Subject: Motorised surgical microscope on a mobile floor stand

Dear design office,

We sell theatre equipment to hospitals and want to add a neurosurgical microscope on a rolling floor stand. The surgeon moves the microscope by hand in every direction. It must feel weightless and stay exactly where it is let go, also when the power fails. We expect to sell 150 a year. It is a premium product: steadiness and safety come before cost.

The microscope needs motor zoom of at least 5:1 and motor focus for working distances of 250 to 350 mm. It has a tilting main eyepiece tube and two side observers, each adjustable for eyes 58 to 72 mm apart. On top of that it carries 3.3 kg of accessories. Hospitals also use it stripped of tubes and accessories. After any such change, staff must be able to rebalance the stand in 30 seconds without handling weights or tools.

With the field 900 mm above the floor and a working distance of 300 mm, it should reach at least 900 mm out from the stand's own turning axis. The base may be 750 mm wide at most and the whole stand may weigh up to 400 kg. Two people roll it down corridors, then shift it sideways at the table and lock it. A 100 N knock against the head must neither tip nor break it.

Supply is 230 V through a standard IEC 60320 cord, 800 W at most. It must take our 10x eyepieces (30 mm push-in) and our light guide (10 mm ferrule), and have a reserve lamp. The stand is draped in use and wiped down afterwards.

We are a small instrument works with a machine shop, and we buy our castings. At this number we can't pay for many large tools, and our trimming router can't hold a deep shell while openings are cut in its sides.

Kind regards,
Head of product, theatre equipment

---

## What hangs on the arm, and how high

The microscope with both side tubes comes to about 10.9 kg. With 3.3 kg of accessories it is 14.2 kg; stripped it is about 7.9 kg. The balance must cover that 6.3 kg.

The three head axes cross 138 mm above the objective's lower end and 585 mm below the arm's tip. The tip must therefore stand 900 + 300 + 138 + 585 = 1,923 mm high at the required reach.

## Making 14 kg weightless

| Option | At the brief's limits | Verdict |
|---|---|---|
| Gas-spring arm | Head, suspension and arm load the lift axis with about 240 N·m (estimate). Gas force follows temperature: 10 K is 3.4%, or 8 N·m, so 9 N of drift at the 935 mm arm | Loses: the surgeon feels it |
| Geared motor on each axis | Carries the 240 N·m all the time, and the hand must back-drive the gears | Loses |
| One weight on the arm's tail | 240 / (9.81 × 0.325) = 75 kg at the level of the tip | Loses: top-heavy |
| Parallelogram with weights on its lower link and rear upright | With the uprights plumb and the arm level, the lower pivots are only 645 mm above the floor | Chosen |

The parallelogram has 1,150 mm uprights, 325 mm apart. The shoulder, axis 2, lies 700 mm below the top pivot. In balance, the moving mass acts at the shoulder, 130 mm from the swivel axis, however far the head reaches.

At the required tip height the front upright can lean 16° forward while the arm rises 10°. Reach is 700 cos 74° + 935 cos 10° − 70 ≈ 1,040 mm.

## Two motor-driven weights

A change of head weight upsets two balances, so there are two weights:

- **Weight A**, 31 kg, moves 200 mm along the lower link: 31 × 9.81 × 0.2 = 61 N·m. The head's change is 6.3 × 9.81 × 0.935 = 58 N·m.
- **Weight B**, 17 kg, moves 270 mm along the rear upright: 45 N·m. The change is 6.3 × 9.81 × 0.7 = 43 N·m.

Each runs on a Tr16 × 4 screw, which locks itself. A 0.9 N·m gear motor at 30% screw efficiency pushes 2π × 0.9 × 0.3 / 0.004 = 424 N. The most that either weight needs, before friction, is A on a 39° slope: 31 × 9.81 × sin 39° = 191 N. At 200 rpm the longer travel takes 270 / 13.3 = 20 s. Limit switches and nylon stop sleeves end each travel.

## Brakes that close without current

Permanent-magnet brakes hold all six axes. The grips' 5 V buttons only signal the driver board. Released, all six draw 204 / 24 = 8.5 A; the stop button's contacts carry 3 A and must cut that through a relay, still to be specified.

| Axes | Worst load | Brake |
|---|---|---|
| Lift | Weight A at the wrong end: about 60 N·m | 140 N·m, 2.3 times |
| Reach | Both wrong, upright 37° forward: 60 + 0.6 × 43 = 86 N·m | 140 N·m, 1.6 times |
| Swivel | 100 N at the full 1.27 m: 127 N·m | 140 N·m, 1.1 times |
| Three head axes | 14.2 kg off centre | 6 N·m, good for 43 mm |

Slit hubs are clamped on the three large brakes' shafts, so a locked axis has no play there. Three balance slides centre the head. The lateral one moves ±35 mm, which offsets 3.3 kg of accessories up to 150 mm off centre.

The slides' three-start spindles advance 3 mm a turn, too steep to hold by themselves: the head turns them with up to 14.2 × 9.81 × 0.003 / 2π = 0.07 N·m. The same load presses a polyurethane washer at the knob, 4.2 mm from the axis. At a friction of 0.3 (estimate) that holds 14.2 × 9.81 × 0.3 × 0.0042 = 0.18 N·m. The knobs' journals run dry, since grease would free the washers.

## Keeping the suspension plumb

A rod from column to crank and a second one from crank to tip keep axis 4 vertical. The second rod hides in a pocket of the inner cheek, which leaves it a lever of only 36 mm. With the arm 39° down, a 100 N knock at the head's centre gives 100 × 0.585 / (0.036 × cos 39°) = 2.1 kN. The 14.5 × 10 mm steel bar buckles at about 2.9 kN as a free strut, a margin of 1.4 before the support arm's own weight is added. Over a patient 1.4 would be too little, but the 12.2 mm deep pocket stops the bar after 1.2 mm of bowing. It can then only buckle across its 14.5 mm width, at 2.9 × 1.45² = 6.1 kN or 2.9 times, again before that weight, to be added before release.

## A narrow base that moves sideways

The base is 575 mm wide over its wheels and about 650 mm with both rear castors swung outward. The wheels and castors are rated for 700 kg together. Taking 313 kg in all, with 160 kg of it 130 mm off the axis, the centre of mass lies about 66 mm out. The tipping line is at least 210 mm out. On its wheels that leaves 3,070 N × 0.144 m = 442 N·m against 168 N·m from 100 N at the head's centre at its highest, 1.68 m up.

Fixed wheels track well in corridors but don't go sideways. Two hydraulic castors drop 8 mm to the floor and lift the front wheels with the remaining 10 mm. A pedal then squeezes two rubber pads by 4 mm: 2 × 140 × 4 = 1,120 N on the floor.

## Optics

A 100 mm focus lens moves above a −100 mm objective. Working distance is 100(100 − d)/d. Moving the spacing d from about 20 to 34 mm gives roughly 400 to 195 mm. Two zoom groups can travel 36 mm each; 0.4 to 2.4 times uses about 6.5 + 16.5 = 23 mm of it. Rhomboid prisms swing to set the eye distance.

## Pieces at 150 a year

| Pieces | Material | Process and what it asks |
|---|---|---|
| Chassis | Cast iron | Sand cast; weight is welcome this low |
| Turret, column, uprights | Aluminium A356 | Sand cast with draft; bearing seats bored |
| Neck, tees, bracket, microscope body, binocular bases, head and body | Aluminium A356 | Investment cast, functional faces machined |
| Link plates, moving weights | Mild steel | Laser cut or sawn, then bored |
| Arm beam and cheeks | Aluminium 6063-T6, 6061-T6 | Sawn box; 15 mm laser-cut plates |
| Spindle and pivot pins; wrist shafts | Steel C45; stainless 303 | Turned, bearing seats in one chucking |
| Base cover, link shells; hood | ABS; ABS V0 | Moulded; openings lean 3° where the mould shuts |
| Console cover | ABS V0 | Vacuum formed |
| Grips, small caps, microscope face | PA12 | Sintered, no tool |

Vacuum forming would make the base cover more cheaply, but its wheel arches can't be trimmed on the router. Its mould is the price of that limit.

Bearings, brakes, gear motors, lamps, supplies, lenses, wheels and hydraulics are bought.

## Power and cables

The 24 V supply gives 350 W and the xenon lamp takes 300 W. The 100 W halogen reserve would bring the sum to 750 W, so one changeover contact on the control board feeds either lamp's relay, never both. That keeps the sum at 650 W. All brakes released take 3 × 50 + 3 × 18 = 204 W.

The head harness runs through the hollow shoulder shaft, up the front upright and along the beam. The light guide joins it in the upright. Loose 38 mm sleeves carry both round the main pivot and the tip.

## Assembly and service

1. Fit axles, castors, hydraulics and cover to the chassis.
2. Set the turret in its taper bearings; add the column.
3. Slide the lower linkage into the shoulder and tighten its nut.
4. Build the arm, fit its two levelling rods, then hang the suspension and head.
5. Fit rack, lamps and harness; balance; close the covers.

Plungers lock swivel, reach and lift for transport. The head's circuit board comes out on a rear hatch with the optics in place.

## Check against the brief

| Target | Verdict |
|---|---|
| 3.3 kg of accessories; stripped head | Not yet shown: the weights' travel balances 7.9 to 14.2 kg with only 5% to spare, on estimated masses. The parts must be weighed and the fixed weights trimmed first; how weightless it feels in the hand to be tested |
| Rebalance in 30 s | Weights met: 20 s from end to end; finding the balance point is to be tested. The head's slides not shown: at 3 mm a turn their 29 + 55 + 70 mm are 51 turns, 26 s at two a second, leaving 4 s to change knobs; if that is too short, the spindles need a steeper lead. They must be turned while the weights run: one after the other takes 20 + 26 = 46 s. Plain M5 and M6 spindles would take 175 turns, or 88 s. To be timed, and the washers' hold to be tested, also wet |
| Reach 900 mm | Met: 1,040 mm |
| Focus 250 to 350 mm | Met: about 195 to 400 mm |
| Zoom 5:1 | Met: 6:1 |
| Eyes 58 to 72 mm apart | Met: 55 to 75 mm |
| Base width 750 mm | Met: about 650 mm with the castors swung outward |
| Mass 400 kg | Met on estimates: 313 to about 356 kg; to be weighed |
| Holds without power | Met on reach and lift, at least 1.6 times; the swivel carries no weight on a level floor; the head axes hold only if the slides bring the head within 43 mm of centre, to be tested with every accessory |
| 100 N knock | Tipping met on the wheels; on the hydraulic castors too close unless the transport plungers are in, and then to be tested; strength of the whole chain to be tested |
| Sideways shift, floor lock | Floor lock: 100 N at full reach puts up to 100 × 1.53 / 0.516 = 297 N on the pads, a friction of 0.27, to be tested wet; sideways shift open until the plungers are interlocked |
| 230 V, 800 W | 230 V met; with both lamps lit the 750 W of outputs would leave only 50 W for losses, so the changeover contact lets only one burn: 350 + 300 = 650 W leaves 150 W, to be tested |
| Eyepieces, light guide, cord, reserve lamp | Met; the light guide is plugged over to the reserve lamp by hand |
| Draping, wiping down | To be tested, with the lamp's vents clear of the drape |
| Steadiness | Not shown: sway and settling time to be worked out |
| Rolling by two people | Push force to be tested |
| Premium cost, few large tools | Not costed; moulds for base cover, hood and two handed link shells to be quoted, and their number agreed with the buyer |

Trade-offs I accept:

- Full zoom takes 23 / 3 = 8 s.
- Raising the fully loaded head on its height slide takes about 0.3 N·m (estimate), 23 N at the knob's rim.
- The knobs on the microscope's right side are encoders and stop working without power.

These stay open:

- With the height slide set high, the main binocular meets the lateral slide in the last 5 to 12° of rear tilt; it needs a buffer or an earlier stop.
- Eyepieces folded right back need the head tipped away from its bracket; a stop must enforce that.
- At the edge of its field, the left observer gets about an eighth of the light (estimate); larger relay lenses must be worked out.

The sideways shift stays open too: on the hydraulic castors the front stance is only 250 mm, so the stand tips more easily while it is shifted sideways. At worst the tipping line is 130 mm out, and 3,070 N × 0.064 m = 196 N·m is too close to 168 N·m. The chassis's side ribs leave the castors no room further out, so an engraved plate on the base cover, beside the pump lever, allows the shift only with all three transport plungers in. The head's centre is then 1.21 m up and the tipping line 78 mm from the centre of mass: 3,070 N × 0.078 m = 239 N·m against 121 N·m. The plate only warns: it doesn't block the lever, and with a plunger out the stand has no more than the 196 N·m. Before release, an interlock must block the lever until all three are in.

design.py (build123d, millimetres) builds the pieces and their assembly, and ends with product, the parts list, where each made piece names the folder of its shop programs. Its other words: bodies: what moves as one, the first standing still; joins: how the copies of a body hold; joints: a tree, each at 0 in the pose drawn; stops: copies that meet at the end of a range; loops: pins that close a linkage; couples: gears, screws, belts and cables; cables: drawn only; order: each copy with the way it comes from, and how far; show: about six seconds of the product at work; along: threaded on before the wire is fixed; beside: lies by the product; planet: wheels on a carrier; yearly: how many are made in a year; spec: the ratings, loads, sizes and flows of such a product; drives: what moves each axis; tools: tool points with their payload; unit: two parts of one bought reducer or screw. Part 1 of 8:

FILE: design.py
"""Counterweighted floor stand with a stereo operating microscope: six braked axes, two motor-driven counterweights, motor zoom and focus."""

from functools import cache
from math import acos, asin, atan2, cos, degrees, hypot, radians, sin, tan

from build123d import *


# ---------------------------------------------------------------- axes and links
SWIVEL_ANGLE, LEAN, RISE, ROLL, EYEPIECE_TILT = -15, 13, 10.6, -10, 72
SWIVEL_RANGE, REACH_RANGE, LIFT_RANGE = (-135, 165), (-50, 20), (-41, 29)
SLOPE_RANGE = (-50, 20)  # of the carrier arm, which turns by reach plus lift
WRIST_RANGES = {4: (-165, 165), 5: (-45, 65), 6: (-75, 75)}
SHOULDER_X, SHOULDER_Z, ARM_Y = -70, 1095, 110  # axis 2, and the middle plane of the linkage
UPPER, LOWER, TAIL, REACH = 700, 450, 325, 935  # upright above and below axis 2; arm behind and before its pivot
UPRIGHT = UPPER + LOWER
CRANK_R, LEVEL_R = 140, 36  # levers of the thin rod and of the level rod, which runs in the inner cheek
DROP, TILT_SLOPE = 585, 25  # tip pivot to the crossing of axes 4, 5 and 6; axis 5 against the horizontal

# ---------------------------------------------------------------- base
WHEEL_D, WHEEL_W, WHEEL_X, WHEEL_Y, AXLE_D = 190, 42, 262, 245, 20
CASTOR_D, CASTOR_W, CASTOR_TRAIL, CASTOR_X, CASTOR_Y = 120, 70, 48, -290, 212
DECK_LOW, DECK_TOP, DECK_HALF, RIB_LOW = 157, 200, 235, 45  # chassis
HUB_LOW, HUB_TOP, HUB_CORE = 106, 234, 88
SEAL_D, SEAL_W = 50, 10  # radial shaft seal that keeps the bearings' grease off the brake
SKIRT_Z, COVER_REAR, COVER_FRONT, COVER_WALL, COVER_HOLE = 52, -324, 331, 3.5, 180
COVER_SHOULDER, COVER_BLEND = 205, 18
SHUT_OFF, ARCH_MIDDLE = 3, 125  # lean of the openings in moulded covers, and the height about which the arches' edges lean
TAPER_D, TAPER_OD, TAPER_T, TAPER_SEATS = 55, 100, 22.75, (152, 213)  # taper roller bearing 30211
SPINDLE_FLANGE, SPINDLE_TOP, SPINDLE_PILOT, SWIVEL_STOP_R = 140, 256, 76, 82
JACK_X, JACK_Y, JACK_GAP = 170, 125, 8
PUMP_PIVOT, PUMP_SLOPE, LEVER_L = (-178, -150, 130), 26, 235
PEDAL_PIVOT, PEDAL_HALF, PEDAL_T, PEDAL_SLOPE = (-190, 0, 95), 90, 4, 28
PEDAL_SWING, PAD_LEVER = 15, 65
PAD_D, PAD_H, PAD_SQUEEZE, PAD_SPOTS = 40, 25, 4, (-28, 28)  # the pedal goes this far past the floor: two rubber buffers of 140 N/mm press with 1100 N

# ---------------------------------------------------------------- turret and console
TURRET_R, TURRET_LOW, TURRET_TOP, TURRET_WALL, TURRET_FALL, NOSE_HALF, NOSE_Y = 254, 246, 385, 8, 16, 186, -205
COLUMN_HALF, COLUMN_WALL, COLUMN_BACK, COLUMN_FRONT, COLUMN_FOOT = 80, 12, 190, 296, 24
HEAD_HALF, FLANGE_T, COLUMN_SPLAY, FLANGE_END = 106, 14, (-210, -120), (70, 220)  # the column's flanges spread, and run on past the shoulder on both sides of the brake
BARREL_D, BARREL_FACE, BRAKE_SEAT, SHOULDER_SEATS = 140, 47, 206, (47, 170)
CONSOLE_HALF, CONSOLE_FRONT, CONSOLE_SEAM, CONSOLE_BACK, CONSOLE_REAR, CONSOLE_WALL = 195, -280, -130, -80, 5, 3
CONSOLE_LOW, LAMP_LOW, LAMP_TOP, HOOD_TOP = 248, 1050, 1200, 1288
SHEET, SKIN, FLANGE_X, COVER_SIDE, HOOD_LAP, RACK_Y = 2, 1.5, 191.4, CONSOLE_HALF - 0.25, 3.5, ARM_Y - COLUMN_FRONT
VENT_W, VENT_PITCH, VENT_COUNT, VENT_Z = 5, 9.5, 13, 1073
HANDLE_D, HANDLE_Y, HANDLE_Z = 25, -105, (702, 1026)
POD_SLOPE, RIM_SLOPE = 39, 15

# ---------------------------------------------------------------- linkage
PIN_D, PIVOT_OD, PIVOT_W, EYE_D, EYE_HALF = 30, 55, 13, 76, 22  # ball bearing 6006
EYE_SEAT = EYE_HALF - PIVOT_W
LEAD_IN = 0.5  # chamfer at the mouth of a bearing seat
RING_LEAD, RING_FLARE = 2, 0.7  # length and rise of the 19 degree lead-in of a bore that an O-ring enters, to ISO 3601-2
PIVOT_BORE, SHOULDER_BORE, TAPER_BORE, WRIST_BORE, SCREW_BORE = PIVOT_OD - 0.01, 79.98, TAPER_OD - 0.04, 46.99, 21.99  # bearing seats, light press fits; shafts under pressed rings are k5, drawn at their nominal size
RIM_Z, PART_Z, PANEL_T = 20, -10, 2  # an upright's open face, its parting, its panels
FRONT_ROWS = [(0, 36, -20), (95, 36, -20), (190, 52, -20), (330, 64, -84), (450, 68, -90), (660, 60, -90), (1010, 51, -32), (1090, 48, -24), (1150, 34, -20)]  # along, half width, back
REAR_ROWS = [(0, 36, -20), (95, 38, -20), (152, 48, -20), (195, 48, -115), (826, 48, -115), (925, 47, -62), (955, 46, -39), (1030, 45, -28), (1095, 43, -24), (1150, 34, -20)]  # the back keeps one depth along the travel of weight B
REAR_ROOM = [(x + (6 if k in (2, 3) else 0), w, back) for k, (x, w, back) in enumerate(REAR_ROWS)]  # keeps the wall where the back steps out
FLANK, FLOOR = 15, 7  # walls of the uprights
BEAM_H, BEAM_W, BEAM_WALL, BEAM_REAR, BEAM_FRONT, BEAM_MITRE = 90, 80, 3, -350, 866, 18
CHEEK_T, CAP_D, CRANK_Z, CRANK_T = 15, 104, 57, 20
CRANK_OD, CRANK_W = 47, 9  # two ball bearings 6906
CHEEK_OUT = BEAM_W / 2 + CHEEK_T
TIES = [(-170, 0), (160, 11), (330, 11), (510, 11), (690, 11), (830, 11)]  # screws through the arm
ARM_PORTS = [(120, 28), (780, 30)]  # where the harness enters and leaves the beam
ROD_D, ROD_EYE_D, ROD_EYE_L, ROD_SEAT = 20, 44, 34, 14
PLATE_IN, PLATE_T, PLATE_END, PLATE_D, LIFT_STOP_R = 24, 15, -452, 188, 74  # lower link's side plates
PLATE_OUT, PLATE_LOW, PLATE_HIGH = PLATE_IN + PLATE_T, -57, 60
FIXED_WEIGHTS = {"middle": (-279, -162, PLATE_LOW, 58, (26, 0)), "tail": (-451, -384, PLATE_LOW, 38, (0, -50))}  # from, to, low, high, mitres; they balance the bare arm
WEIGHT_BOLTS = {"middle": [(-250, -20), (-180, 20)], "tail": [(-428, -2), (-390, -40)]}
DRUM_R, SHELL_HALF, SHELL_END, SHELL_Z, SHELL_WALL = 130, 74, -487, 126, 3
POSTS_U, BLOCK_T, SLAB_Z, SCREW_V, GUIDE_V, GUIDE_D = (16, -85), 15, 80, -20, 32, 12  # weight A's drive; the outer post stands behind the brake
SLAB_H, SLAB_T, TRAVEL_A, SPANS_A = 130, 80, 200, [u - PLATE_END for u in POSTS_U]
MOTOR_B_X, SCREW_B_Z, GUIDE_B, SPAN_B, TRAVEL_B, WEIGHT_B_SECTION = 822, -31, 31, 605, 270, (-74, 46, -31, 31)
STOP_L, SENSOR_GAP, NUT_SEAT = 5, 0.8, 12  # stop sleeves, the gap to a limit switch at the stop, the recess for a lead nut
NEAR_STOP = BLOCK_T + STOP_L
SLABS_L, WEIGHT_B_L = [span - NEAR_STOP - STOP_L - TRAVEL_A for span in SPANS_A], SPAN_B - NEAR_STOP - STOP_L - TRAVEL_B
WEIGHT_A_AT, WEIGHT_A_TRAVEL = 120, (NEAR_STOP, NEAR_STOP + TRAVEL_A)
WEIGHT_B_AT, WEIGHT_B_TRAVEL = 149, (NEAR_STOP, NEAR_STOP + TRAVEL_B)
# As drawn the weights balance the 10.9 kg head; from stop to stop they balance 7.9 to 14.2 kg: the bare microscope to the rated load.
BRAKE_OD, BRAKE_BOLT_AT, BRAKE_FLANGE, MAGNET_L, COLLAR_Z, BRAKE_L = 160, 65, 8, 38, 52, 70  # permanent-magnet brake, 140 N m, with a square flange
# The worst unbalance, with both weights at the wrong end, puts 86 N m on axis 2 and 60 N m on axis 3.

# ---------------------------------------------------------------- suspension and microscope
TUBE_D, SPIGOT_D, SPIGOT_L, FERRULE_D, FERRULE_SEAT, TEE_HALF, TEE_STUB, TEE_BORE, TEE_CORE = 78, 72, 18, 60, 16, 42, 55, 43, 66
WRIST_L, WRIST_SEATS, WRIST_STOP_R, TIP_FACE = 74, (14, 32), 28, 50  # the cartridge of axes 4, 5 and 6
STRUT_L, STRUT_SLOPE, STRUT_SKEW = 408, 38, 5.5  # the long tube of the support arm
MAGNET_Z, MAGNET_D, MAGNET_FLANGE, WRIST_END, WRIST_CAP_L = 51, 56, 3, 83, 33  # the brake's pole face, body and flange, the shaft's end, the cap over it
SLIDE_TRAVELS = {"lateral": (-35, 35), "fore": (-9, 20), "height": (-13, 42)}  # balance slides
SLIDE_W, SLIDE_H, CARRIAGE_L, SPINDLE_H, END_T, CARRIAGE_AT = 56, 16, 48, 10.5, 3, {"fore": 0, "height": 22}
DOVE_LOW, DOVE_TOP, DOVE_W, DOVE_ANGLE, GIB_W = 5, 11, 37, 60, 2.5
RAIL_BED_T, RAIL_STACK, RAIL_BLOCK_L, RAIL_END_T, RAIL_SPINDLE = 10, 26, 55, 5, (42, 34)  # the lateral slide rolls on a wide miniature rail of size 15
PAD_Y, PAD_T, EYE_X, EYE_OD = 195, 16, (-106, -84), 90  # head bracket
SCOPE_X, SCOPE_HALF, SCOPE_TOP, SCOPE_LOW, SCOPE_FRONT, SCOPE_BACK, FACE_Y = 28, 66, -10, -190, -72, 62, -92
SCOPE_Y, SCOPE_RISE = 19, 59  # bring the head's centre of mass onto axes 5 and 6
OPTIC_Y, STEREO_BASE, PORT_Z, LEFT_PORT_Z, PORT_D, PORT_X = -36, 22, -80, -162, 34, 92
ROOM_TOP, ROOM_LOW, ROOM_HALF = -22, -180, 52
LENS_RODS, LENS_SCREWS = [(-30, 0), (30, 0)], [(-30, 13), (30, 13), (-30, -13)]  # each screw stands beside the rod that guides its carrier
MOTOR_PLATE_Z, ZOOM_Z, MID_PLATE_Z, FOCUS_Z, FOCUS_TRAVEL = -68, (-98, -117), -140, -167, 7  # undersides, with the zoom at 1
LENS_D = {"motor": 20, "middle": 20, "zoom": 15, "focus": 46, "objective": 45, "relay": 20}
ROD_STEP_D, ROD_PLAY, ROD_PILOT, SEAT_STOCK, SEAT_DEPTH = 10, 0.3, (5, 6.5), 0.8, 46  # the lens rods stand on the milled floor, and clear the milled roof
LIGHT_Z, LIGHT_W, LIGHT_OFF = -139.5, 9, 14  # the light's prism, and its distance from the optical axis
PUPILS, PUPIL_RANGE, EYE_SHIFT, RHOMB_W = 63, (55, 75), (18, 21), 16  # each eye's rhomboid prism: how far it shifts the beam, and its width
PRISM_FLOOR, PRISM_CASE, PRISM_LID, JOURNAL_D, JOURNAL_L, BINO_PLATE, FACE_STOCK = 7, 41, 23, 18, 8, 6, 0.8
HINGE_Z, HINGE_SPAN, HEAD_Z, HINGE_TILT, BINO_HALF, BINO_R, TONGUE_HALF, GEAR_T, MIRROR_X = 28, 40, 29, 45, 52, 19, 24, 3, 40  # the tilting tube
STRAIGHT_L, MOUNT_D, MAIN_MOUNT_D, MOUNT_L, PORT_L = 36, 40, 46, 10, 13
SIDE_TUBES = {"right": (47, 13), "left": (130, 57)}  # straight length, bend; the left one passes under the cartridge of axis 6
SIDE_TUBE_D, SIDE_TUBE_L, SIDE_BORE, LEFT_TWIST = 46, 96, 22, 43
GRIP_ROD_X, GRIP_SEAT_Y, GRIP_ROD_Y, CLAMP_Z, GRIP_X, GRIP_Z, BOW_X = 138, -57, -86, 32, 192, -30, 203
GRIP_ROD_Z = {"right": -129, "left": -146}  # the left rod passes under the eye of axis 6 at every setting of the balance slides
FOOT_AT, FOOT_TURN, FOOT_HALF, FOOT_L, FOOT_DECK = (214, -608, 6), 6, 104, 300, 34

PITCH = {3: 0.5, 4: 0.7, 5: 0.8, 6: 1, 8: 1.25, 10: 1.5, 12: 1.75, 16: 2}
CLEAR = {3: 3.4, 4: 4.5, 5: 5.5, 6: 6.6, 8: 9, 10: 11}


# ---------------------------------------------------------------- frames
X, Y, Z = Vector(1, 0, 0), Vector(0, 1, 0), Vector(0, 0, 1)
HERE, OVER = Location(), Rot(180, 0, 0)
ALONG_X, FACING = Plane.YZ.location, Plane.XZ.location  # sketches in (y, z) and (x, z); FACING's height runs along -y


def at(origin, z=Z, x=None):
    return Plane(origin=origin, x_dir=x, z_dir=z).location


def polar(r, angle):
    return r * cos(radians(angle)), r * sin(radians(angle))


def ring(r, count, start=0):
    return [polar(r, start + 360 * k / count) for k in range(count)]


def grid(x, y):
    return [(a, b) for a in (-x, x) for b in (-y, y)]


def ups(spots, z):
    """Places that look up; a hole or screw goes in against a place's z."""
    return [Pos(x, y, z) for x, y in spots]


def downs(spots, z):
    return [Pos(x, y, z) * OVER for x, y in spots]


def radial(r, angles, z):
    return [at((*polar(r, a), z), (*polar(1, a), 0), Z) for a in angles]


def moved(frame, places, rise=0):
    return [frame * p * Pos(0, 0, rise) for p in places]


def on_all(frames, places, rise=0):
    return [p for frame in frames for p in moved(frame, places, rise)]


def lifted(places, rise):
    return moved(HERE, places, rise)


def spot(frame, *point):
    return (frame * Pos(*point)).position


def way(frame, direction=Z):
    return spot(frame, *direction) - frame.position


def seen_from(frame, places):
    return [frame.inverse() * p for p in places]


# A link's frame has x along the link and z along its pivots, toward the console.
SWIVEL = Rot(0, 0, SWIVEL_ANGLE)
COLUMN = Pos(SHOULDER_X, ARM_Y, SHOULDER_Z) * Rot(90, 0, 0)
SHOULDER = SWIVEL * COLUMN
FRONT = SHOULDER * Rot(0, 0, 90 + LEAN) * Pos(-LOWER, 0, 0)
LINK = FRONT * Rot(0, 0, RISE - 90 - LEAN)
REAR = LINK * Pos(-TAIL, 0, 0) * Rot(0, 0, 90 + LEAN - RISE)
ARM = FRONT * Pos(UPRIGHT, 0, 0) * Rot(0, 0, RISE - 90 - LEAN)
CRANK = ARM * Rot(0, 0, -RISE)
TIP = ARM * Pos(REACH, 0, 0) * Rot(0, 0, -RISE)
DRIVE_A = LINK * at((POSTS_U[0], SCREW_V, SLAB_Z), -X, Y)  # z runs from the motor along the lead screw
DRIVE_B = REAR * at((MOTOR_B_X, 0, SCREW_B_Z), -X, Z)
ROD_LOW, ROD_HIGH = BARREL_FACE - 10, CRANK_Z + CRANK_T  # faces that the thin rod's eyes run on
ROD_SKEW = degrees(atan2(ROD_HIGH - ROD_LOW + 2 * ROD_SEAT, UPPER))
ROD_FOOT = SHOULDER * Pos(-CRANK_R, 0, ROD_LOW) * Rot(0, 0, 90 + LEAN) * OVER
ROD_HEAD = CRANK * Pos(-CRANK_R, 0, ROD_HIGH) * Rot(0, 0, 270 + LEAN)
ROD_SOCKET = Pos(0, 0, ROD_SEAT) * Rot(0, 90 + ROD_SKEW, 0)

CENTRE = Pos(spot(TIP, 0, -DROP, 0)) * SWIVEL  # where axes 4, 5 and 6 cross
AXIS_5 = Vector(0, *polar(1, TILT_SLOPE))
STRUT_WAY = way(Rot(0, 0, STRUT_SKEW), (0, *polar(1, -STRUT_SLOPE)))
CROSS_WAY = -STRUT_WAY.cross(AXIS_5).normalized()
CUP_AT = AXIS_5 * (PAD_Y + RAIL_STACK + WRIST_L - SPIGOT_L + TEE_HALF)
KNEE_AT = CUP_AT + CROSS_WAY * 2 * TEE_STUB
ELBOW_AT = KNEE_AT - STRUT_WAY * STRUT_L
BEND_AT = Z * (ELBOW_AT.dot(STRUT_WAY) / STRUT_WAY.Z)
NECK_WAY, NECK_L = (ELBOW_AT - BEND_AT).normalized(), (ELBOW_AT - BEND_AT).length - TEE_STUB
NECK_BEND, NECK_TOP = degrees(acos(-NECK_WAY.Z)), DROP - TIP_FACE - WRIST_L + SPIGOT_L - BEND_AT.Z
NECK = CENTRE * at(BEND_AT, Z, (NECK_WAY.X, NECK_WAY.Y, 0))
NECK_STUB = Rot(0, 180 - NECK_BEND, 0)
ELBOW, KNEE, CUP = CENTRE * at(ELBOW_AT, STRUT_WAY, -NECK_WAY), CENTRE * at(KNEE_AT, -STRUT_WAY, -CROSS_WAY), CENTRE * at(CUP_AT, -AXIS_5, CROSS_WAY)
STRUT = ELBOW * Pos(0, 0, TEE_HALF)
HEAD = CENTRE * Location((0, 0, 0), AXIS_5, ROLL)
BRACKET = HEAD * Rot(TILT_SLOPE, 0, 0)
SCOPE = HEAD * Pos(SCOPE_X, SCOPE_Y, SCOPE_RISE)
OPTICS = SCOPE * Pos(0, OPTIC_Y, 0)
SLIDE_1 = BRACKET * at((0, PAD_Y + RAIL_STACK, 0), -Y, X)  # lateral balance
SLIDE_2 = HEAD * at((SCOPE_X - SCOPE_HALF - 2 * SLIDE_H, 0, 0), X, Y)  # fore and aft
SLIDE_3 = SLIDE_2 * Pos(0, 0, SLIDE_H) * Rot(0, 0, 90)  # up and down
HEIGHT_CARRIAGE = SLIDE_3 * Pos(CARRIAGE_AT["height"], 0, 0)
SHAFTS = {4: CENTRE * at((0, 0, DROP - TIP_FACE), -Z, -X), 5: SLIDE_1 * OVER, 6: SLIDE_2 * OVER}
HOUSINGS = {4: SHAFTS[4], 5: CUP * Pos(0, 0, TEE_HALF + WRIST_L - SPIGOT_L) * OVER, 6: SHAFTS[6]}
TUBES = {"right": SCOPE * at((PORT_X, 0, PORT_Z), X, Z), "left": SCOPE * at((-SCOPE_HALF, 0, LEFT_PORT_Z), -X, Y) * Rot(0, 0, -LEFT_TWIST)}
TUBE_ENDS = {side: Pos(0, 0, run) * Rot(0, bend, 0) * Pos(0, 0, SIDE_TUBE_L) for side, (run, bend) in SIDE_TUBES.items()}
SOCKETS = {"right": TUBE_ENDS["right"] * Rot(0, 0, -90), "left": TUBE_ENDS["left"] * Rot(0, 0, 180 + LEFT_TWIST)}
MOUNTS = [OPTICS * Pos(0, 0, SCOPE_TOP), *[TUBES[side] * SOCKETS[side] for side in TUBES]]
BINO_LINK = MOUNTS[0] * Pos(0, 0, HINGE_Z) * Rot(EYEPIECE_TILT / 2, 0, 0)
BINO_HEAD = BINO_LINK * Pos(0, 0, HINGE_SPAN) * Rot(EYEPIECE_TILT / 2, 0, 0)
HEAD_FACE, STRAIGHT_FACE = Pos(0, 0, HEAD_Z) * Rot(0, 0, 180), Pos(0, 0, STRAIGHT_L)  # the faces that the prism housings swing on
BINOCULARS = [BINO_HEAD * HEAD_FACE, MOUNTS[1] * STRAIGHT_FACE, MOUNTS[2] * STRAIGHT_FACE]
HANDS = [HEAD * Pos(0, SCOPE_Y + GRIP_ROD_Y, SCOPE_RISE) * Rot(0, 0, turn) for turn in (0, 180)]
GRIPS = [HANDS[0] * Pos(side * GRIP_X, 0, GRIP_Z) * FACING for side in (1, -1)]
PUMP = Pos(*PUMP_PIVOT)
LEVER = PUMP * Rot(0, PUMP_SLOPE - 90, 0)
PEDAL = Pos(*PEDAL_PIVOT)
CASTORS = [Pos(CASTOR_X, side * CASTOR_Y, DECK_LOW) for side in (-1, 1)]
JACKS = [Pos(JACK_X, side * JACK_Y, DECK_LOW) for side in (-1, 1)]
AXLES = [at((WHEEL_X, side * WHEEL_Y, WHEEL_D / 2), Y * side, X) for side in (-1, 1)]
RACK = SWIVEL * Pos(0, RACK_Y - SHEET, 0) * FACING
POD = Pos(0, -276, 1221) * Rot(POD_SLOPE, 0, 0)
HOOD_RIM = Pos(0, CONSOLE_FRONT, 1220) * Rot(RIM_SLOPE, 0, 0)
FOOT = Pos(*FOOT_AT) * Rot(0, 0, FOOT_TURN)


# ---------------------------------------------------------------- sketches and features
ADD, CUT, KEEP = Mode.ADD, Mode.SUBTRACT, Mode.INTERSECT
STANDING = (Align.CENTER, Align.CENTER, Align.MIN)
HOLES, PROFILES = [], []  # the hole table and the turned outlines of what has been built, for the programs


def outline(*corners):
    """A polygon through (x, y) or (x, y, radius)."""
    points, ends = [Vector(c[0], c[1]) for c in corners], []
    for k, corner in enumerate(corners):
        p, r = points[k], corner[2] if len(corner) > 2 else 0
        back, on = (points[k - 1] - p).normalized(), (points[(k + 1) % len(points)] - p).normalized()
        half = acos(max(-1, min(1, back.dot(on)))) / 2
        ends.append((p + back * r / tan(half), p + (back + on).normalized() * (r / sin(half) - r), p + on * r / tan(half)) if r else (p, None, p))
    with BuildSketch() as sketch:
        with BuildLine():
            for (start, middle, end), (following, _, _) in zip(ends, ends[1:] + ends[:1]):
                if middle is not None:
                    ThreePointArc(start, middle, end)
                if (following - end).length > 1e-6:
                    Line(end, following)
        make_face()
    return sketch.face()


def rect(x0, x1, y0, y1, r=0):
    return outline((x0, y0, r), (x1, y0, r), (x1, y1, r), (x0, y1, r))


def disc(d, x=0, y=0):
    with BuildSketch() as sketch:
        with Locations((x, y)):
            Circle(d / 2)
    return sketch.face()


def blend(r, *faces):
    """The faces as one, with every corner between them rounded."""
    with BuildSketch() as sketch:
        add(faces)
        edges = sketch.edges()
        heading = lambda v: [e.tangent_at(0 if (e.position_at(0) - Vector(v)).length < 1e-4 else 1) for e in edges if min((e.position_at(t) - Vector(v)).length for t in (0, 1)) < 1e-4]
        fillet([v for v in sketch.vertices() if len(h := heading(v)) == 2 and abs(h[0].dot(h[1])) < 0.9995], r)
    return sketch.face()


def lever(d0, d1, length):
    """Two circles on the x axis and the tangents between them."""
    angle = degrees(acos((d0 - d1) / 2 / length))
    (x0, y0), (x1, y1) = polar(d0 / 2, angle), polar(d1 / 2, angle)
    with BuildSketch() as sketch:
        add([disc(d0), disc(d1, length), outline((x0, -y0), (length + x1, -y1), (length + x1, y1), (x0, y0))])
    return sketch.face()


def arc_slot(r, start, end, width):
    with BuildSketch() as slot:
        SlotArc(Edge.make_circle(r, start_angle=start, end_angle=end), width)
    return slot.face()


def gear_outline(module, teeth, backlash):
    """Involute teeth of 20 degrees, the first on the x axis."""
    pitch, involute = module * teeth / 2, lambda a: tan(a) - a
    half = lambda r: 90 / teeth + degrees(involute(radians(20)) - involute(acos(min(1, pitch * cos(radians(20)) / r))) - backlash / 2 / pitch)
    flank = lambda k, side: [polar(r, 360 * k / teeth + side * half(r)) for r in (pitch - 1.25 * module, pitch, pitch + module)]
    with BuildSketch() as sketch:
        with BuildLine():
            for k in range(teeth):
                ThreePointArc(*flank(k, -1))
                Line(flank(k, -1)[2], flank(k, 1)[2])
                ThreePointArc(*flank(k, 1)[::-1])
                Line(flank(k, 1)[0], flank(k + 1, -1)[0])
        make_face()
    return sketch.face()


def strip(path, t, r):
    """The section of a bent sheet: its middle line, thickness and inside radius."""
    points, sides = [Vector(*p) for p in path], ([], [])
    for k, p in enumerate(points):
        before, after = (p - points[k - 1] if k else points[1] - p).normalized(), (points[k + 1] - p if k + 1 < len(points) else p - points[k - 1]).normalized()
        normal, turn = Z.cross(before + after) / (1 + before.dot(after)), before.cross(after).Z
        for side, corners in zip((1, -1), sides):
            q = p + normal * side * t / 2
            corners.append((q.X, q.Y, 0 if abs(turn) < 1e-9 else r if turn * side > 0 else r + t))
    return outline(*sides[0], *sides[1][::-1])


def slab(face, z0, z1, mode=ADD, on=HERE, taper=0):
    """The sketch extruded from height z0 to z1."""
    face = face if (face.normal_at().Z > 0) == (z1 > z0) else -face
    return extrude(on * Pos(0, 0, z0) * face, amount=abs(z1 - z0), taper=taper, mode=mode)


def post(d, z0, z1, spots=((0, 0),), mode=ADD, on=HERE):
    with Locations(*[on * Pos(x, y, z0) for x, y in spots]):
        Cylinder(d / 2, z1 - z0, align=STANDING, mode=mode)


def block(x0, x1, y0, y1, z0, z1, mode=ADD, on=HERE):
    with Locations(on * Pos(x0, y0, z0)):
        Box(x1 - x0, y1 - y0, z1 - z0, align=Align.MIN, mode=mode)


def chamfered(corners):
    points, out = [Vector(c[0] / 2, c[1]) for c in corners], []
    for k, (p, corner) in enumerate(zip(points, corners)):
        cut = [p + (q - p).normalized() * corner[2] for q in (points[k - 1], points[(k + 1) % len(points)])] if len(corner) > 2 else [p]
        out += [(q.X, q.Y) for q in cut]
    return out


def spun(*corners, mode=ADD, on=HERE):
    """A body of revolution about z through (diameter, z) or (diameter, z, chamfer)."""
    PROFILES.append(chamfered(corners))
    revolve(on * FACING * outline(*PROFILES[-1]), Axis(on.position, way(on)), mode=mode)


def seat(d, z0, z1, on=HERE):
    """A bearing's seat, with its lead-in at z1."""
    spun((0, z0), (d, z0), (d, z1 - LEAD_IN), (d + 2 * LEAD_IN, z1), (0, z1), mode=CUT, on=on)


def holes(places, d, depth, tap=0, thread=0, sink=0, ream=False, flat=False, pitch=0):
    """Drilled holes, with the drill's point; tapped (at the major diameter), countersunk or reamed."""
    r, mouth = d / 2, (tap or d) / 2
    top = [(sink / 2, 0), (mouth, mouth - sink / 2)] if sink else [(mouth, 0)]
    middle = [(mouth, -thread), (r, -thread)] if tap else []
    cutter = Solid.revolve(FACING * outline((0, 0), *top, *middle, (r, -depth), (0, -depth - (0 if flat else 0.6 * r))), 360, Axis.Z)
    add([cutter.moved(p) for p in places], mode=CUT)
    HOLES.extend(dict(place=p, d=d, depth=depth, tap=tap, thread=thread, sink=sink, ream=ream, flat=flat, pitch=pitch) for p in places)


def tapped(places, m, thread, fine=0):
    pitch = fine or PITCH[m]
    holes(places, round(m - pitch + 0.01, 1), thread + 2 * pitch, m, thread, pitch=fine)


def passed(places, m, depth):
    holes(places, CLEAR[m], depth)


def sunk(places, m, depth):
    """For countersunk screws to ISO 10642."""
    holes(places, CLEAR[m], depth, sink=2.24 * m)


def reamed(places, d, depth):
    holes(places, d, depth, ream=True)


def pinned(places, d, depth):
    """Reamed undersize, for a hardened pin that must stay."""
    reamed(places, round(d - (0.03 if d > 6 else 0.02), 2), depth)


def wire_form(points, r, d, wall=0):
    """Rod or tube along straight runs, bent at radius r."""
    with BuildPart() as part:
        with BuildLine() as path:
            FilletPolyline(*points, radius=r)
        with BuildSketch(Plane(origin=points[0], z_dir=Vector(points[1]) - Vector(points[0]))):
            Circle(d / 2)
            if wall:
                Circle(d / 2 - wall, mode=CUT)
        sweep(path=path.wire())
    return part.part


# ---------------------------------------------------------------- standard parts
HEADS = {"ISO4762": {3: (5.5, 3), 4: (7, 4), 5: (8.5, 5), 6: (10, 6), 8: (13, 8), 10: (16, 10)}, "ISO7380": {3: (5.7, 1.65), 4: (7.6, 2.2), 5: (9.5, 2.75), 6: (10.5, 3.3), 8: (14, 4.4)}}


@cache
def make_screw(norm, m, length):
    with BuildPart() as screw:
        tip, top = [(0, -length), (m, -length, 0.1 * m)], 0
        if norm == "ISO10642":
            spun(*tip, (m, -0.62 * m), (2.24 * m, 0), (0, 0))
        elif norm == "ISO4026":
            spun(*tip, (m, 0), (0, 0))
        else:
            d, top = HEADS[norm][m]
            crown = [(d, top, 0.1 * m)] if norm == "ISO4762" else [(d, 0.15 * top), (0.8 * d, 0.65 * top), (0.5 * d, top)]
            spun(*tip, (m, 0), (d, 0), *crown, (0, top))
        with BuildSketch(Plane.XY.offset(top)):
            RegularPolygon({"ISO4762": 0.4, "ISO4026": 0.25}.get(norm, 0.31) * m, 6, major_radius=False)
        extrude(amount=-0.45 * m, mode=CUT)
    return screw.part


@cache
def make_thumb_screw(m, length):
    """With a cone point."""
    with BuildPart() as screw:
        spun((0, -length), (2, -length), (m, m / 2 - 1 - length), (m, 0), (2 * m + 2, 0, 0.4), (2 * m + 2, 5, 0.6), (0, 5))
        post(1.6, 0, 5, ring(m + 1.2, 12), CUT)
    return screw.part


def cone_seat(place, m):
    """The thumb screw's point sinks half its diameter into this: it clocks the spigot, and still holds it when eased by two turns."""
    holes([place], 2, m / 2 + 1, sink=m + 2)


@cache
def make_pin(d, length):
    """Dowel or ground shaft."""
    with BuildPart() as pin:
        spun((0, 0), (d, 0, 0.08 * d), (d, length, 0.08 * d), (0, length))
    return pin.part


@cache
def make_rod(m, length):
    with BuildPart() as rod:
        spun((0, -length), (m, -length, 0.1 * m), (m, 0), (0, 0))
    return rod.part


@cache
def make_ring(d, od, length):
    """Washer, shim or plain bush."""
    with BuildPart() as bush:
        spun((d, 0), (od, 0), (od, length), (d, length))
    return bush.part


@cache
def make_nut(m, flats, height):
    with BuildPart() as nut:
        with BuildSketch():
            RegularPolygon(flats / 2, 6, major_radius=False)
            Circle(m / 2, mode=CUT)
        extrude(amount=height)
    return nut.part


CLINCH = {3: (4.2, 6.3, 1.5), 4: (5.4, 7.9, 2)}  # hole, body, height


@cache
def make_clinch_nut(m):
    shank, body, height = CLINCH[m]
    with BuildPart() as nut:
        spun((m, -0.9), (shank, -0.9), (shank, 0), (body, 0), (body, height), (m, height))
    return nut.part


def clinch_holes(places, m):
    """Each place lies on the sheet's inner face, under the nut's body."""
    for place in places:
        post(CLINCH[m][0], -3, 1, mode=CUT, on=place)


@cache
def make_o_ring(d, cord):
    with BuildPart() as seal:
        Torus((d + cord) / 2, cord / 2)
    return seal.part


@cache
def make_grommet(hole, bore, flange):
    """For a 2 mm sheet below z = 0."""
    with BuildPart() as grommet:
        spun((bore, -4, 0.4), (flange, -4, 0.8), (flange, -2), (hole, -2), (hole, 0), (flange, 0), (flange, 2, 0.8), (bore, 2, 0.4))
    return grommet.part


@cache
def make_ring_terminal():
    with BuildPart() as lug:
        slab(outline((-4, -4, 3.9), (4, -4), (8, -1.8), (8, 1.8), (4, 4), (-4, 4, 3.9)), 0, 1.6)
        post(4.2, 7, 14, [(0, 2.15)], on=ALONG_X)
        post(4.3, 0, 1.6, mode=CUT)
    return lug.part


@cache
def make_lock_nut(m, od, height):
    """Slotted shaft nut."""
    with BuildPart() as nut:
        spun((m, 0), (od - 6, 0), (od, 2), (od, height), (m, height))
        with Locations((0, 0, height / 2)), PolarLocations(od / 2, 4):
            Box(4, 5, height, mode=CUT)
    return nut.part


@cache
def make_inner_ring(d, od, w):
    with BuildPart() as race:
        spun((d, 0, 0.3), (d + 0.32 * (od - d), 0), (d + 0.32 * (od - d), w), (d, w, 0.3))
    return race.part


@cache
def make_outer_ring(d, od, w):
    """With balls and seals, which lie below the faces."""
    seal, land = d + 0.32 * (od - d) + 0.1, od - 0.25 * (od - d)
    with BuildPart() as race:
        spun((seal, 0.3), (land, 0.3), (land, 0), (od, 0, 0.3), (od, w, 0.3), (land, w), (land, w - 0.3), (seal, w - 0.3))
    return race.part


@cache
def make_taper_cup():
    with BuildPart() as cup:
        spun((83, 0), (TAPER_OD, 0, 1), (TAPER_OD, 18), (92.6, 18))
    return cup.part


@cache
def make_taper_cone():
    with BuildPart() as cone:
        spun((TAPER_D, 1.75), (83.85, 1.75), (92.5, 18), (76, TAPER_T), (TAPER_D, TAPER_T, 1))  # rollers and cage as one ring
    return cone.part


BRAKE_BOLTS, BRAKE_KEY = grid(BRAKE_BOLT_AT, BRAKE_BOLT_AT), BRAKE_L - 15.5
HUB_SCREW = at((12, -23, (COLLAR_Z + BRAKE_L) / 2), X, Z)


def brake_outline(beyond=0):
    half = BRAKE_OD / 2 + beyond
    return rect(-half, half, -half, half, half - BRAKE_BOLT_AT)


@cache
def make_brake_body():
    """Magnet and coil; its poles face away from the flange."""
    with BuildPart() as body:
        slab(brake_outline(), 0, BRAKE_FLANGE)
        post(BRAKE_OD - 2, BRAKE_FLANGE, MAGNET_L)
        post(76, 0, MAGNET_L, mode=CUT)
        post(CLEAR[8], 0, BRAKE_FLANGE, BRAKE_BOLTS, CUT)
    return body.part


@cache
def make_brake_rotor():
    """Armature, riveted to its hub by a flat spring that draws it back 0.3 when released; drawn closed. The slit hub is clamped on the shaft, so nothing has play; the key is the second hold."""
    face = MAGNET_L - 0.04  # the poles pull it on
    with BuildPart() as rotor:
        spun((PIN_D, MAGNET_L + 2), (46, MAGNET_L + 2), (46, COLLAR_Z - 4), (90, COLLAR_Z - 4), (90, face), (BRAKE_OD - 4, face), (BRAKE_OD - 4, COLLAR_Z - 6), (120, COLLAR_Z - 6), (120, COLLAR_Z),
             (68, COLLAR_Z), (68, BRAKE_L, 0.5), (PIN_D, BRAKE_L, 0.5))
        block(-4, 4, 0, 18.3, 0, BRAKE_L, CUT)
        block(-1, 1, -35, 0, COLLAR_Z, BRAKE_L, CUT)
        block(-35, 35, -35, 0, COLLAR_Z, COLLAR_Z + 1, CUT)
        post(13.5, 0, 25, mode=CUT, on=HUB_SCREW)
        post(CLEAR[8], -12, 0, mode=CUT, on=HUB_SCREW)
        post(8, -45, -12, mode=CUT, on=HUB_SCREW)
    return rotor.part


KEY_L, KEY_W = 25, 8


def key_slot(length=KEY_L, width=KEY_W):
    return rect(-width / 2, width / 2, -length / 2, length / 2, width / 2)


def key_seat(z):
    """The floor of the keyway in a 30 mm shaft, for a key to DIN 6885."""
    return at((0, 11, z), Y, X)


@cache
def make_key():
    with BuildPart() as key:
        slab(key_slot(), 0, 7)
    return key.part


# ---------------------------------------------------------------- base
SWIVEL_STOPS = [polar(SWIVEL_STOP_R, SWIVEL_ANGLE + end + side * degrees(asin(9 / SWIVEL_STOP_R))) for end, side in zip(SWIVEL_RANGE, (-1, 1))]
COVER_SCREWS = ring(102, 4, 45)
SWIVEL_LOCK, LOCK_BORE = (96, -42), 10.1  # it pins the turret square to the base
AXLE_FLAT, AXLE_FLAT_TOP, CHASSIS_CLAMPS, TURRET_CLAMPS = 230, 112, grid(165, 70), [(-160, -100), (160, -100), (110, -180)]  # the holes hold the castings on the mill
BRAKE_1 = Pos(0, 0, HUB_LOW) * OVER
JACK_BOLTS, PUMP_BOLTS, LOCK_BOLTS = [(-32, 0), (32, 0)], [(21, 0), (88, 0)], [(20, -60), (20, 60)]
UNDER_DECK = [*[p for jack in JACKS for p in moved(jack, downs(JACK_BOLTS, 0))], *downs([(PUMP_PIVOT[0] + x, PUMP_PIVOT[1] + y) for x, y in PUMP_BOLTS], DECK_LOW), *downs([(PEDAL_PIVOT[0] + x, y) for x, y in LOCK_BOLTS], DECK_LOW)]


@cache
def chassis_casting():
    with BuildPart() as casting:
        half = [(-195, -185, 15), (-306, -185, 10), (-306, -DECK_HALF, 15), (312, -DECK_HALF, 20)]
        slab(outline(*half, *[(x, -y, r) for x, y, r in half[::-1]]), DECK_LOW, DECK_TOP, taper=1.5)
        for side in (-1, 1):  # side ribs, and pockets over them
            slab(rect(-165, 292, side * 212 - 22, side * 212 + 22, 15), DECK_LOW, RIB_LOW, taper=1.5)
            slab(rect(-150, 100, side * 174 - 38, side * 174 + 38, 15), DECK_TOP, DECK_TOP - 30, CUT, taper=3)
        slab(outline((128, -100, 15), (218, -100, 15), (218, -165, 15), (295, -165, 15), (295, 165, 15), (218, 165, 15), (218, 100, 15), (128, 100, 15)), DECK_TOP, DECK_TOP - 30, CUT, taper=3)
        slab(rect(-183, -128, -110, 110, 15), DECK_TOP, DECK_TOP - 15, CUT, taper=3)
        slab(brake_outline(1), DECK_LOW, HUB_LOW - 3, taper=1.5)
        spun((0, DECK_LOW + 1), (176, DECK_LOW + 1), (234, DECK_TOP), (230, HUB_TOP + 3), (0, HUB_TOP + 3))
    return casting.part


@cache
def make_chassis():
    with BuildPart() as chassis:
        add(chassis_casting())
        post(HUB_CORE, HUB_LOW - 3, HUB_TOP + 3, mode=CUT)
        post(240, HUB_TOP, HUB_TOP + 3, mode=CUT)
        slab(brake_outline(2), HUB_LOW - 3, HUB_LOW, CUT)
        seat(TAPER_BORE, TAPER_SEATS[1], HUB_TOP)
        seat(TAPER_BORE, -TAPER_SEATS[0], -HUB_LOW, OVER)
        reamed(ups([SWIVEL_LOCK], HUB_TOP), LOCK_BORE, 14)
        tapped(ups(COVER_SCREWS, HUB_TOP), 5, 12)
        reamed(ups(SWIVEL_STOPS, HUB_TOP), 10.03, 20)  # slip fit for retaining compound: grey iron bears little hoop stress
        tapped(moved(BRAKE_1, ups(BRAKE_BOLTS, 0)), 8, 16)
        tapped(UNDER_DECK, 8, 18)
        tapped([c * OVER for c in CASTORS], 12, 26)
        for side in (-1, 1):
            slab(rect(WHEEL_X - 26, WHEEL_X + 44, *sorted((side * AXLE_FLAT, side * (AXLE_FLAT + 22))), 10), RIB_LOW, AXLE_FLAT_TOP, CUT)
        reamed(lifted(AXLES, AXLE_FLAT - WHEEL_Y), AXLE_D, 46)
        passed(ups(CHASSIS_CLAMPS, DECK_TOP), 6, DECK_TOP - DECK_LOW + 1)
    return chassis.part


def cover_body(inset):
    """The base's outer body, or the room inside it: an upright skirt, a rounded shoulder that rises to the rear, a low roof."""
    def plan(step, r):
        g = step + inset
        return outline((COVER_REAR + g, g - 251, r - inset), (COVER_FRONT - g, g - 287, r - inset), (COVER_FRONT - g, 287 - g, r - inset), (COVER_REAR + g, 251 - g, r - inset))
    arc = [polar(COVER_BLEND - inset, angle) for angle in (4, 28, 52, 76)]
    shoulder = [Pos(0, 0, COVER_SHOULDER + up) * Rot(0, 1, 0) * plan(5 + COVER_BLEND - inset - out, 20) for out, up in arc]
    with BuildPart() as body:
        loft([Pos(0, 0, SKIRT_Z) * plan(0, 20), shoulder[0]])
        loft(shoulder)
        loft([shoulder[-1], Pos(0, 0, HUB_TOP + COVER_WALL - inset) * plan(75 - inset, 60)])
    return body.part


def cover_openings():
    """Their edges lean, since the mould's halves shut on each other there."""
    arch, lean = WHEEL_D / 2 + 8, tan(radians(SHUT_OFF))
    inner = lambda z: WHEEL_Y - 6 + (z - ARCH_MIDDLE) * lean
    with BuildPart() as openings:
        slab(outline((WHEEL_X - arch - 4, 40), (WHEEL_X + arch + 4, 40), (WHEEL_X + arch - 2, WHEEL_D + 8, arch - 3), (WHEEL_X - arch + 2, WHEEL_D + 8, arch - 3)), -300, 300, on=FACING)  # wheel arches
        slab(outline((-inner(30), 30), (inner(30), 30), (inner(210), 210), (-inner(210), 210)), 0, 400, CUT, ALONG_X)
        slab(outline((-340, 40), (-181, 40), (-186, DECK_LOW + 1, 75), (-340, DECK_LOW + 1)), -300, 300, on=FACING)  # over castors and pedal
        slab(outline((PUMP_PIVOT[1] - 10 - 71 * lean, 150), (PUMP_PIVOT[1] + 10 + 71 * lean, 150), (PUMP_PIVOT[1] + 10, 221, 5), (PUMP_PIVOT[1] - 10, 221, 5)), -330, -300, on=ALONG_X)  # the pump lever's slot
        post(COVER_HOLE, HUB_TOP - 1, HUB_TOP + COVER_WALL)
    return openings.part


@cache
def base_cover_moulding():
    with BuildPart() as cover:
        add(cover_body(0))
        add([cover_body(COVER_WALL), cover_openings()], mode=CUT)
    return cover.part


@cache
def make_base_cover():
    with BuildPart() as cover:
        add(base_cover_moulding())
        passed(ups(COVER_SCREWS, HUB_TOP + COVER_WALL), 5, COVER_WALL + 0.5)
        holes(ups([SWIVEL_LOCK], HUB_TOP + COVER_WALL), 13, COVER_WALL + 0.5)
    return cover.part


BROW_OUT, BROW_UP = polar(COVER_BLEND, 76)
BROW = [spot(Pos(0, 0, COVER_SHOULDER + BROW_UP) * Rot(0, 1, 0), COVER_REAR + 5 + COVER_BLEND - BROW_OUT, 0, 0), Vector(COVER_REAR + 75, 0, HUB_TOP + COVER_WALL)]  # lower and upper edge of the roof's rear slope
SHIFT_SIGN = at((BROW[0] + BROW[1]) * 0.5 - Y * 80, (BROW[1] - BROW[0]).cross(Y), -Y)  # beside the pump lever, to be read from behind


@cache
def make_shift_plate():
    with BuildPart() as plate:
        slab(rect(-40, 40, -24, 12, 4), 0, 1)
    return plate.part


@cache
def make_axle():
    with BuildPart() as axle:
        spun((0, -52), (AXLE_D + 0.04, -52, 1), (AXLE_D + 0.04, AXLE_FLAT - WHEEL_Y), (28, AXLE_FLAT - WHEEL_Y), (28, 0, 0.5), (AXLE_D - 0.04, 0), (AXLE_D - 0.04, WHEEL_W - 5.8, 0.8), (0, WHEEL_W - 5.8))
        tapped([Pos(0, 0, WHEEL_W - 5.8)], 8, 18)
    return axle.part


@cache
def make_wheel():
    with BuildPart() as wheel:
        spun((AXLE_D, 0.1), (42, 0.1), (42, 14), (146, 14), (146, 0.1), (WHEEL_D - 8, 0.1), (WHEEL_D, 5), (WHEEL_D, WHEEL_W - 5), (WHEEL_D - 8, WHEEL_W), (146, WHEEL_W), (146, 20), (42, 20), (42, WHEEL_W - 6), (AXLE_D, WHEEL_W - 6))
        with Locations((0, 0, 27)), PolarLocations(47, 10, 18):
            Box(56, 4, 16)  # spokes
    return wheel.part


@cache
def make_castor_stem():
    with BuildPart() as stem:
        spun((0, -40), (16, -40), (16, -34), (12, -34), (12, -4), (30, -4), (30, 0), (12, 0), (12, 22, 1), (0, 22))
    return stem.part


CASTOR_AXLE = at((-CASTOR_TRAIL, 0, CASTOR_D / 2 - DECK_LOW), Y, X)


@cache
def make_castor_fork():
    with BuildPart() as fork:
        post(48, -40, -4)
        slab(outline((24, -36), (24, -85, 15), (-CASTOR_TRAIL, -116, 20), (-CASTOR_TRAIL - 22, -92, 12), (-22, -36)), -11, 11, on=FACING)
        spun((0, -40.1), (16.1, -40.1), (16.1, -33.9), (12.1, -33.9), (12.1, -3), (0, -3), mode=CUT)
        post(12.1, -12, 12, mode=CUT, on=CASTOR_AXLE)
    return fork.part


@cache
def make_castor_wheels():
    side = [(12, 11.2), (CASTOR_D - 16, 11.2), (CASTOR_D - 16, CASTOR_W / 2), (60, CASTOR_W / 2 + 2), (0, CASTOR_W / 2 + 2.5)]
    with BuildPart() as wheels:
        spun(*[(d, -z) for d, z in side[::-1]], *side)
    return wheels.part


@cache
def make_castor_tyre():
    with BuildPart() as tyre:
        spun((CASTOR_D - 16, 12), (CASTOR_D, 12, 3), (CASTOR_D, CASTOR_W / 2, 3), (CASTOR_D - 16, CASTOR_W / 2))
    return tyre.part


@cache
def make_jack_cylinder():
    with BuildPart() as jack:
        slab(rect(-42, 42, -24, 24, 10), -10, 0)
        post(46, -62, -10)
        post(30.1, -62, -12, mode=CUT)
        post(9, -10, 0, JACK_BOLTS, CUT)
    return jack.part


@cache
def make_jack_castor():  # ram, swivel fork and wheel as one
    with BuildPart() as castor:
        post(30, -68, -12)
        post(48, -80, -66)
        for y in (-20, 16):
            slab(outline((-20, -78), (20, -78), (26, -128, 8), (2, -128, 8)), y, y + 4, on=FACING)
        post(64, -14, 14, [(14, JACK_GAP + 32 - DECK_LOW)], on=FACING)
        post(10, -20, 20, [(14, JACK_GAP + 32 - DECK_LOW)], on=FACING)
    return castor.part


@cache
def make_pump_body():
    top = DECK_LOW - PUMP_PIVOT[2]
    with BuildPart() as pump:
        slab(rect(13, 98, -24, 24, 6), top - 10, top)
        block(30, 78, -24, 24, -40, top - 10)
        for y in (-22, 13):
            slab(outline((-13, -13, 12), (32, -13), (32, top - 9), (-13, top - 9, 12)), y, y + 9, on=FACING)
        post(12.1, -22, 22, mode=CUT, on=FACING)
        post(9, top - 10, top, PUMP_BOLTS, CUT)
    return pump.part


LEVER_D, LEVER_ENDS, LEVER_THREAD, SOCKET_L = 16, (12, LEVER_L + 20), 20, 110


@cache
def make_pump_rocker():
    with BuildPart() as rocker:
        post(24, -12.9, 12.9, on=FACING)
        post(12, -22, 22, on=FACING)
        post(23, 0, SOCKET_L)
        post(LEVER_D, LEVER_ENDS[0] - 2, SOCKET_L, mode=CUT)
    return rocker.part


@cache
def make_pump_lever():
    with BuildPart() as bar:
        post(LEVER_D, *LEVER_ENDS)
    return bar.part


@cache
def make_pump_knob():
    with BuildPart() as knob:
        revolve(FACING * outline((0, 22), (8, 22), (8, 0), (14, 0, 3), (23, 40, 70), (14, 74, 12), (0, 74)), Axis.Z)
    return knob.part


PEDAL_BOLTS = [p for side in (-1, 1) for p in moved(at((0, side * PEDAL_HALF, 0), Y * side, X), ups(ring(12, 4), 0))]


PAD_X, PAD_RISE = polar(PAD_LEVER, 180 - PEDAL_SWING / 2)  # the pin of the shaft's lever, which takes the pads down by twice its rise


@cache
def make_floor_lock():  # its shaft also opens the jacks' lowering valve
    top = DECK_LOW - PEDAL_PIVOT[2]
    with BuildPart() as lock:
        slab(rect(5, 55, -72, 72, 6), top - 10, top)
        block(-16, 55, -46, 46, -22, top - 10)
        slab(rect(PAD_X - 19, -15, -19, 19, 6), -40, 26)
        post(24.1, -40, 26, [(PAD_X, 0)], CUT)
        block(PAD_X - 19, 10, -4.1, 4.1, -20, 20, CUT)
        post(18.1, -46, 46, mode=CUT, on=FACING)
        post(9, top - 10, top, LOCK_BOLTS, CUT)
    return lock.part


PAD_TOP = 2 * PAD_RISE - PAD_SQUEEZE + PAD_H - PEDAL_PIVOT[2]
PADS = downs([(PAD_X, y) for y in PAD_SPOTS], PAD_TOP)


@cache
def make_lock_ram():
    with BuildPart() as ram:
        post(24, PAD_TOP, 24, [(PAD_X, 0)])
        slab(rect(PAD_X - PAD_D / 2, PAD_X + PAD_D / 2, PAD_SPOTS[0] - PAD_D / 2, PAD_SPOTS[1] + PAD_D / 2, PAD_D / 2 - 1), PAD_TOP, PAD_TOP + 10)
        post(8, PAD_TOP, PAD_TOP + 10, [(PAD_X, y) for y in PAD_SPOTS], CUT)
        block(PAD_X - 12, PAD_X + 12, -4.1, 4.1, PAD_RISE - 13, 24, CUT)
        slab(rect(PAD_X - 5.5, PAD_X + 5.5, PAD_RISE - 4.02, PAD_RISE + 4.02, 4), -12, 12, CUT, FACING)
    return ram.part


@cache
def make_lock_pad():
    with BuildPart() as pad:
        spun((0, -10), (8, -10, 0.8), (8, 0), (PAD_D, 0), (PAD_D, PAD_H, 1), (0, PAD_H))
    return pad.part

@cache
def make_lock_shaft():
    end = PEDAL_HALF - PEDAL_T
    with BuildPart() as shaft:
        spun((0, -end), (38, -end), (38, 12 - end), (24, 12 - end), (24, -46.1), (18, -46.1), (18, 46.1), (24, 46.1), (24, end - 12), (38, end - 12), (38, end), (0, end), on=FACING)
        slab(Rot(0, 0, 180 - PEDAL_SWING / 2) * lever(17, 14, PAD_LEVER), -4, 4, on=FACING)
        post(8, -11, 11, [(PAD_X, PAD_RISE)], on=FACING)
        for place in PEDAL_BOLTS:
            post(6, -PEDAL_T - 11, -PEDAL_T, mode=CUT, on=place)
    return shaft.part


TREAD = Pos(-226, 0, 61) * Rot(0, -PEDAL_SLOPE, 0)  # the tread's upper face, from the pedal's pivot


@cache
def make_lock_pedal():
    middle = PEDAL_HALF - PEDAL_T / 2
    corner = lambda x, z: (lambda p: (p.X, p.Z))(spot(TREAD, x, 0, z))
    with BuildPart() as pedal:
        slab(strip([(-middle, -200), (-middle, -PEDAL_T / 2), (middle, -PEDAL_T / 2), (middle, -200)], PEDAL_T, 4), -40, 220, on=TREAD * ALONG_X)
        slab(outline(corner(0, 1), corner(0, -20), (-191, -14, 10), (22, -20, 18), (22, 20, 18), (-136, 24, 15), corner(92, -24), corner(92, 1)), -PEDAL_HALF, PEDAL_HALF, KEEP, FACING)
        passed(PEDAL_BOLTS, 6, PEDAL_T + 1)
    return pedal.part


# ---------------------------------------------------------------- axis 1, turret and column
SPINDLE_BOLTS = ring(54, 6, 30)
SPINDLE_LOW, SPINDLE_LAND, SPINDLE_NECK, SPINDLE_KEY = HUB_LOW - BRAKE_L, HUB_LOW - 4, HUB_LOW + SEAL_W + 0.5, HUB_LOW - BRAKE_KEY
SPINDLE_SEAT = TAPER_SEATS[1] + TAPER_T
SPINDLE_THREAD = {"male": True, "d": TAPER_D, "pitch": 2, "from": [0, 0, SPINDLE_NECK], "to": [0, 0, 131]}


@cache
def make_shaft_seal():  # its lip faces the bearing
    with BuildPart() as seal:
        spun((SEAL_D + 2, 0), (TAPER_OD + 0.2, 0, 0.5), (TAPER_OD + 0.2, SEAL_W, 0.5), (TAPER_OD - 5, SEAL_W), (TAPER_OD - 5, 3), (SEAL_D + 7, 3), (SEAL_D + 7, SEAL_W - 1), (SEAL_D + 2, SEAL_W - 1), (SEAL_D - 0.6, SEAL_W - 3), (SEAL_D + 2, 3))
    return seal.part
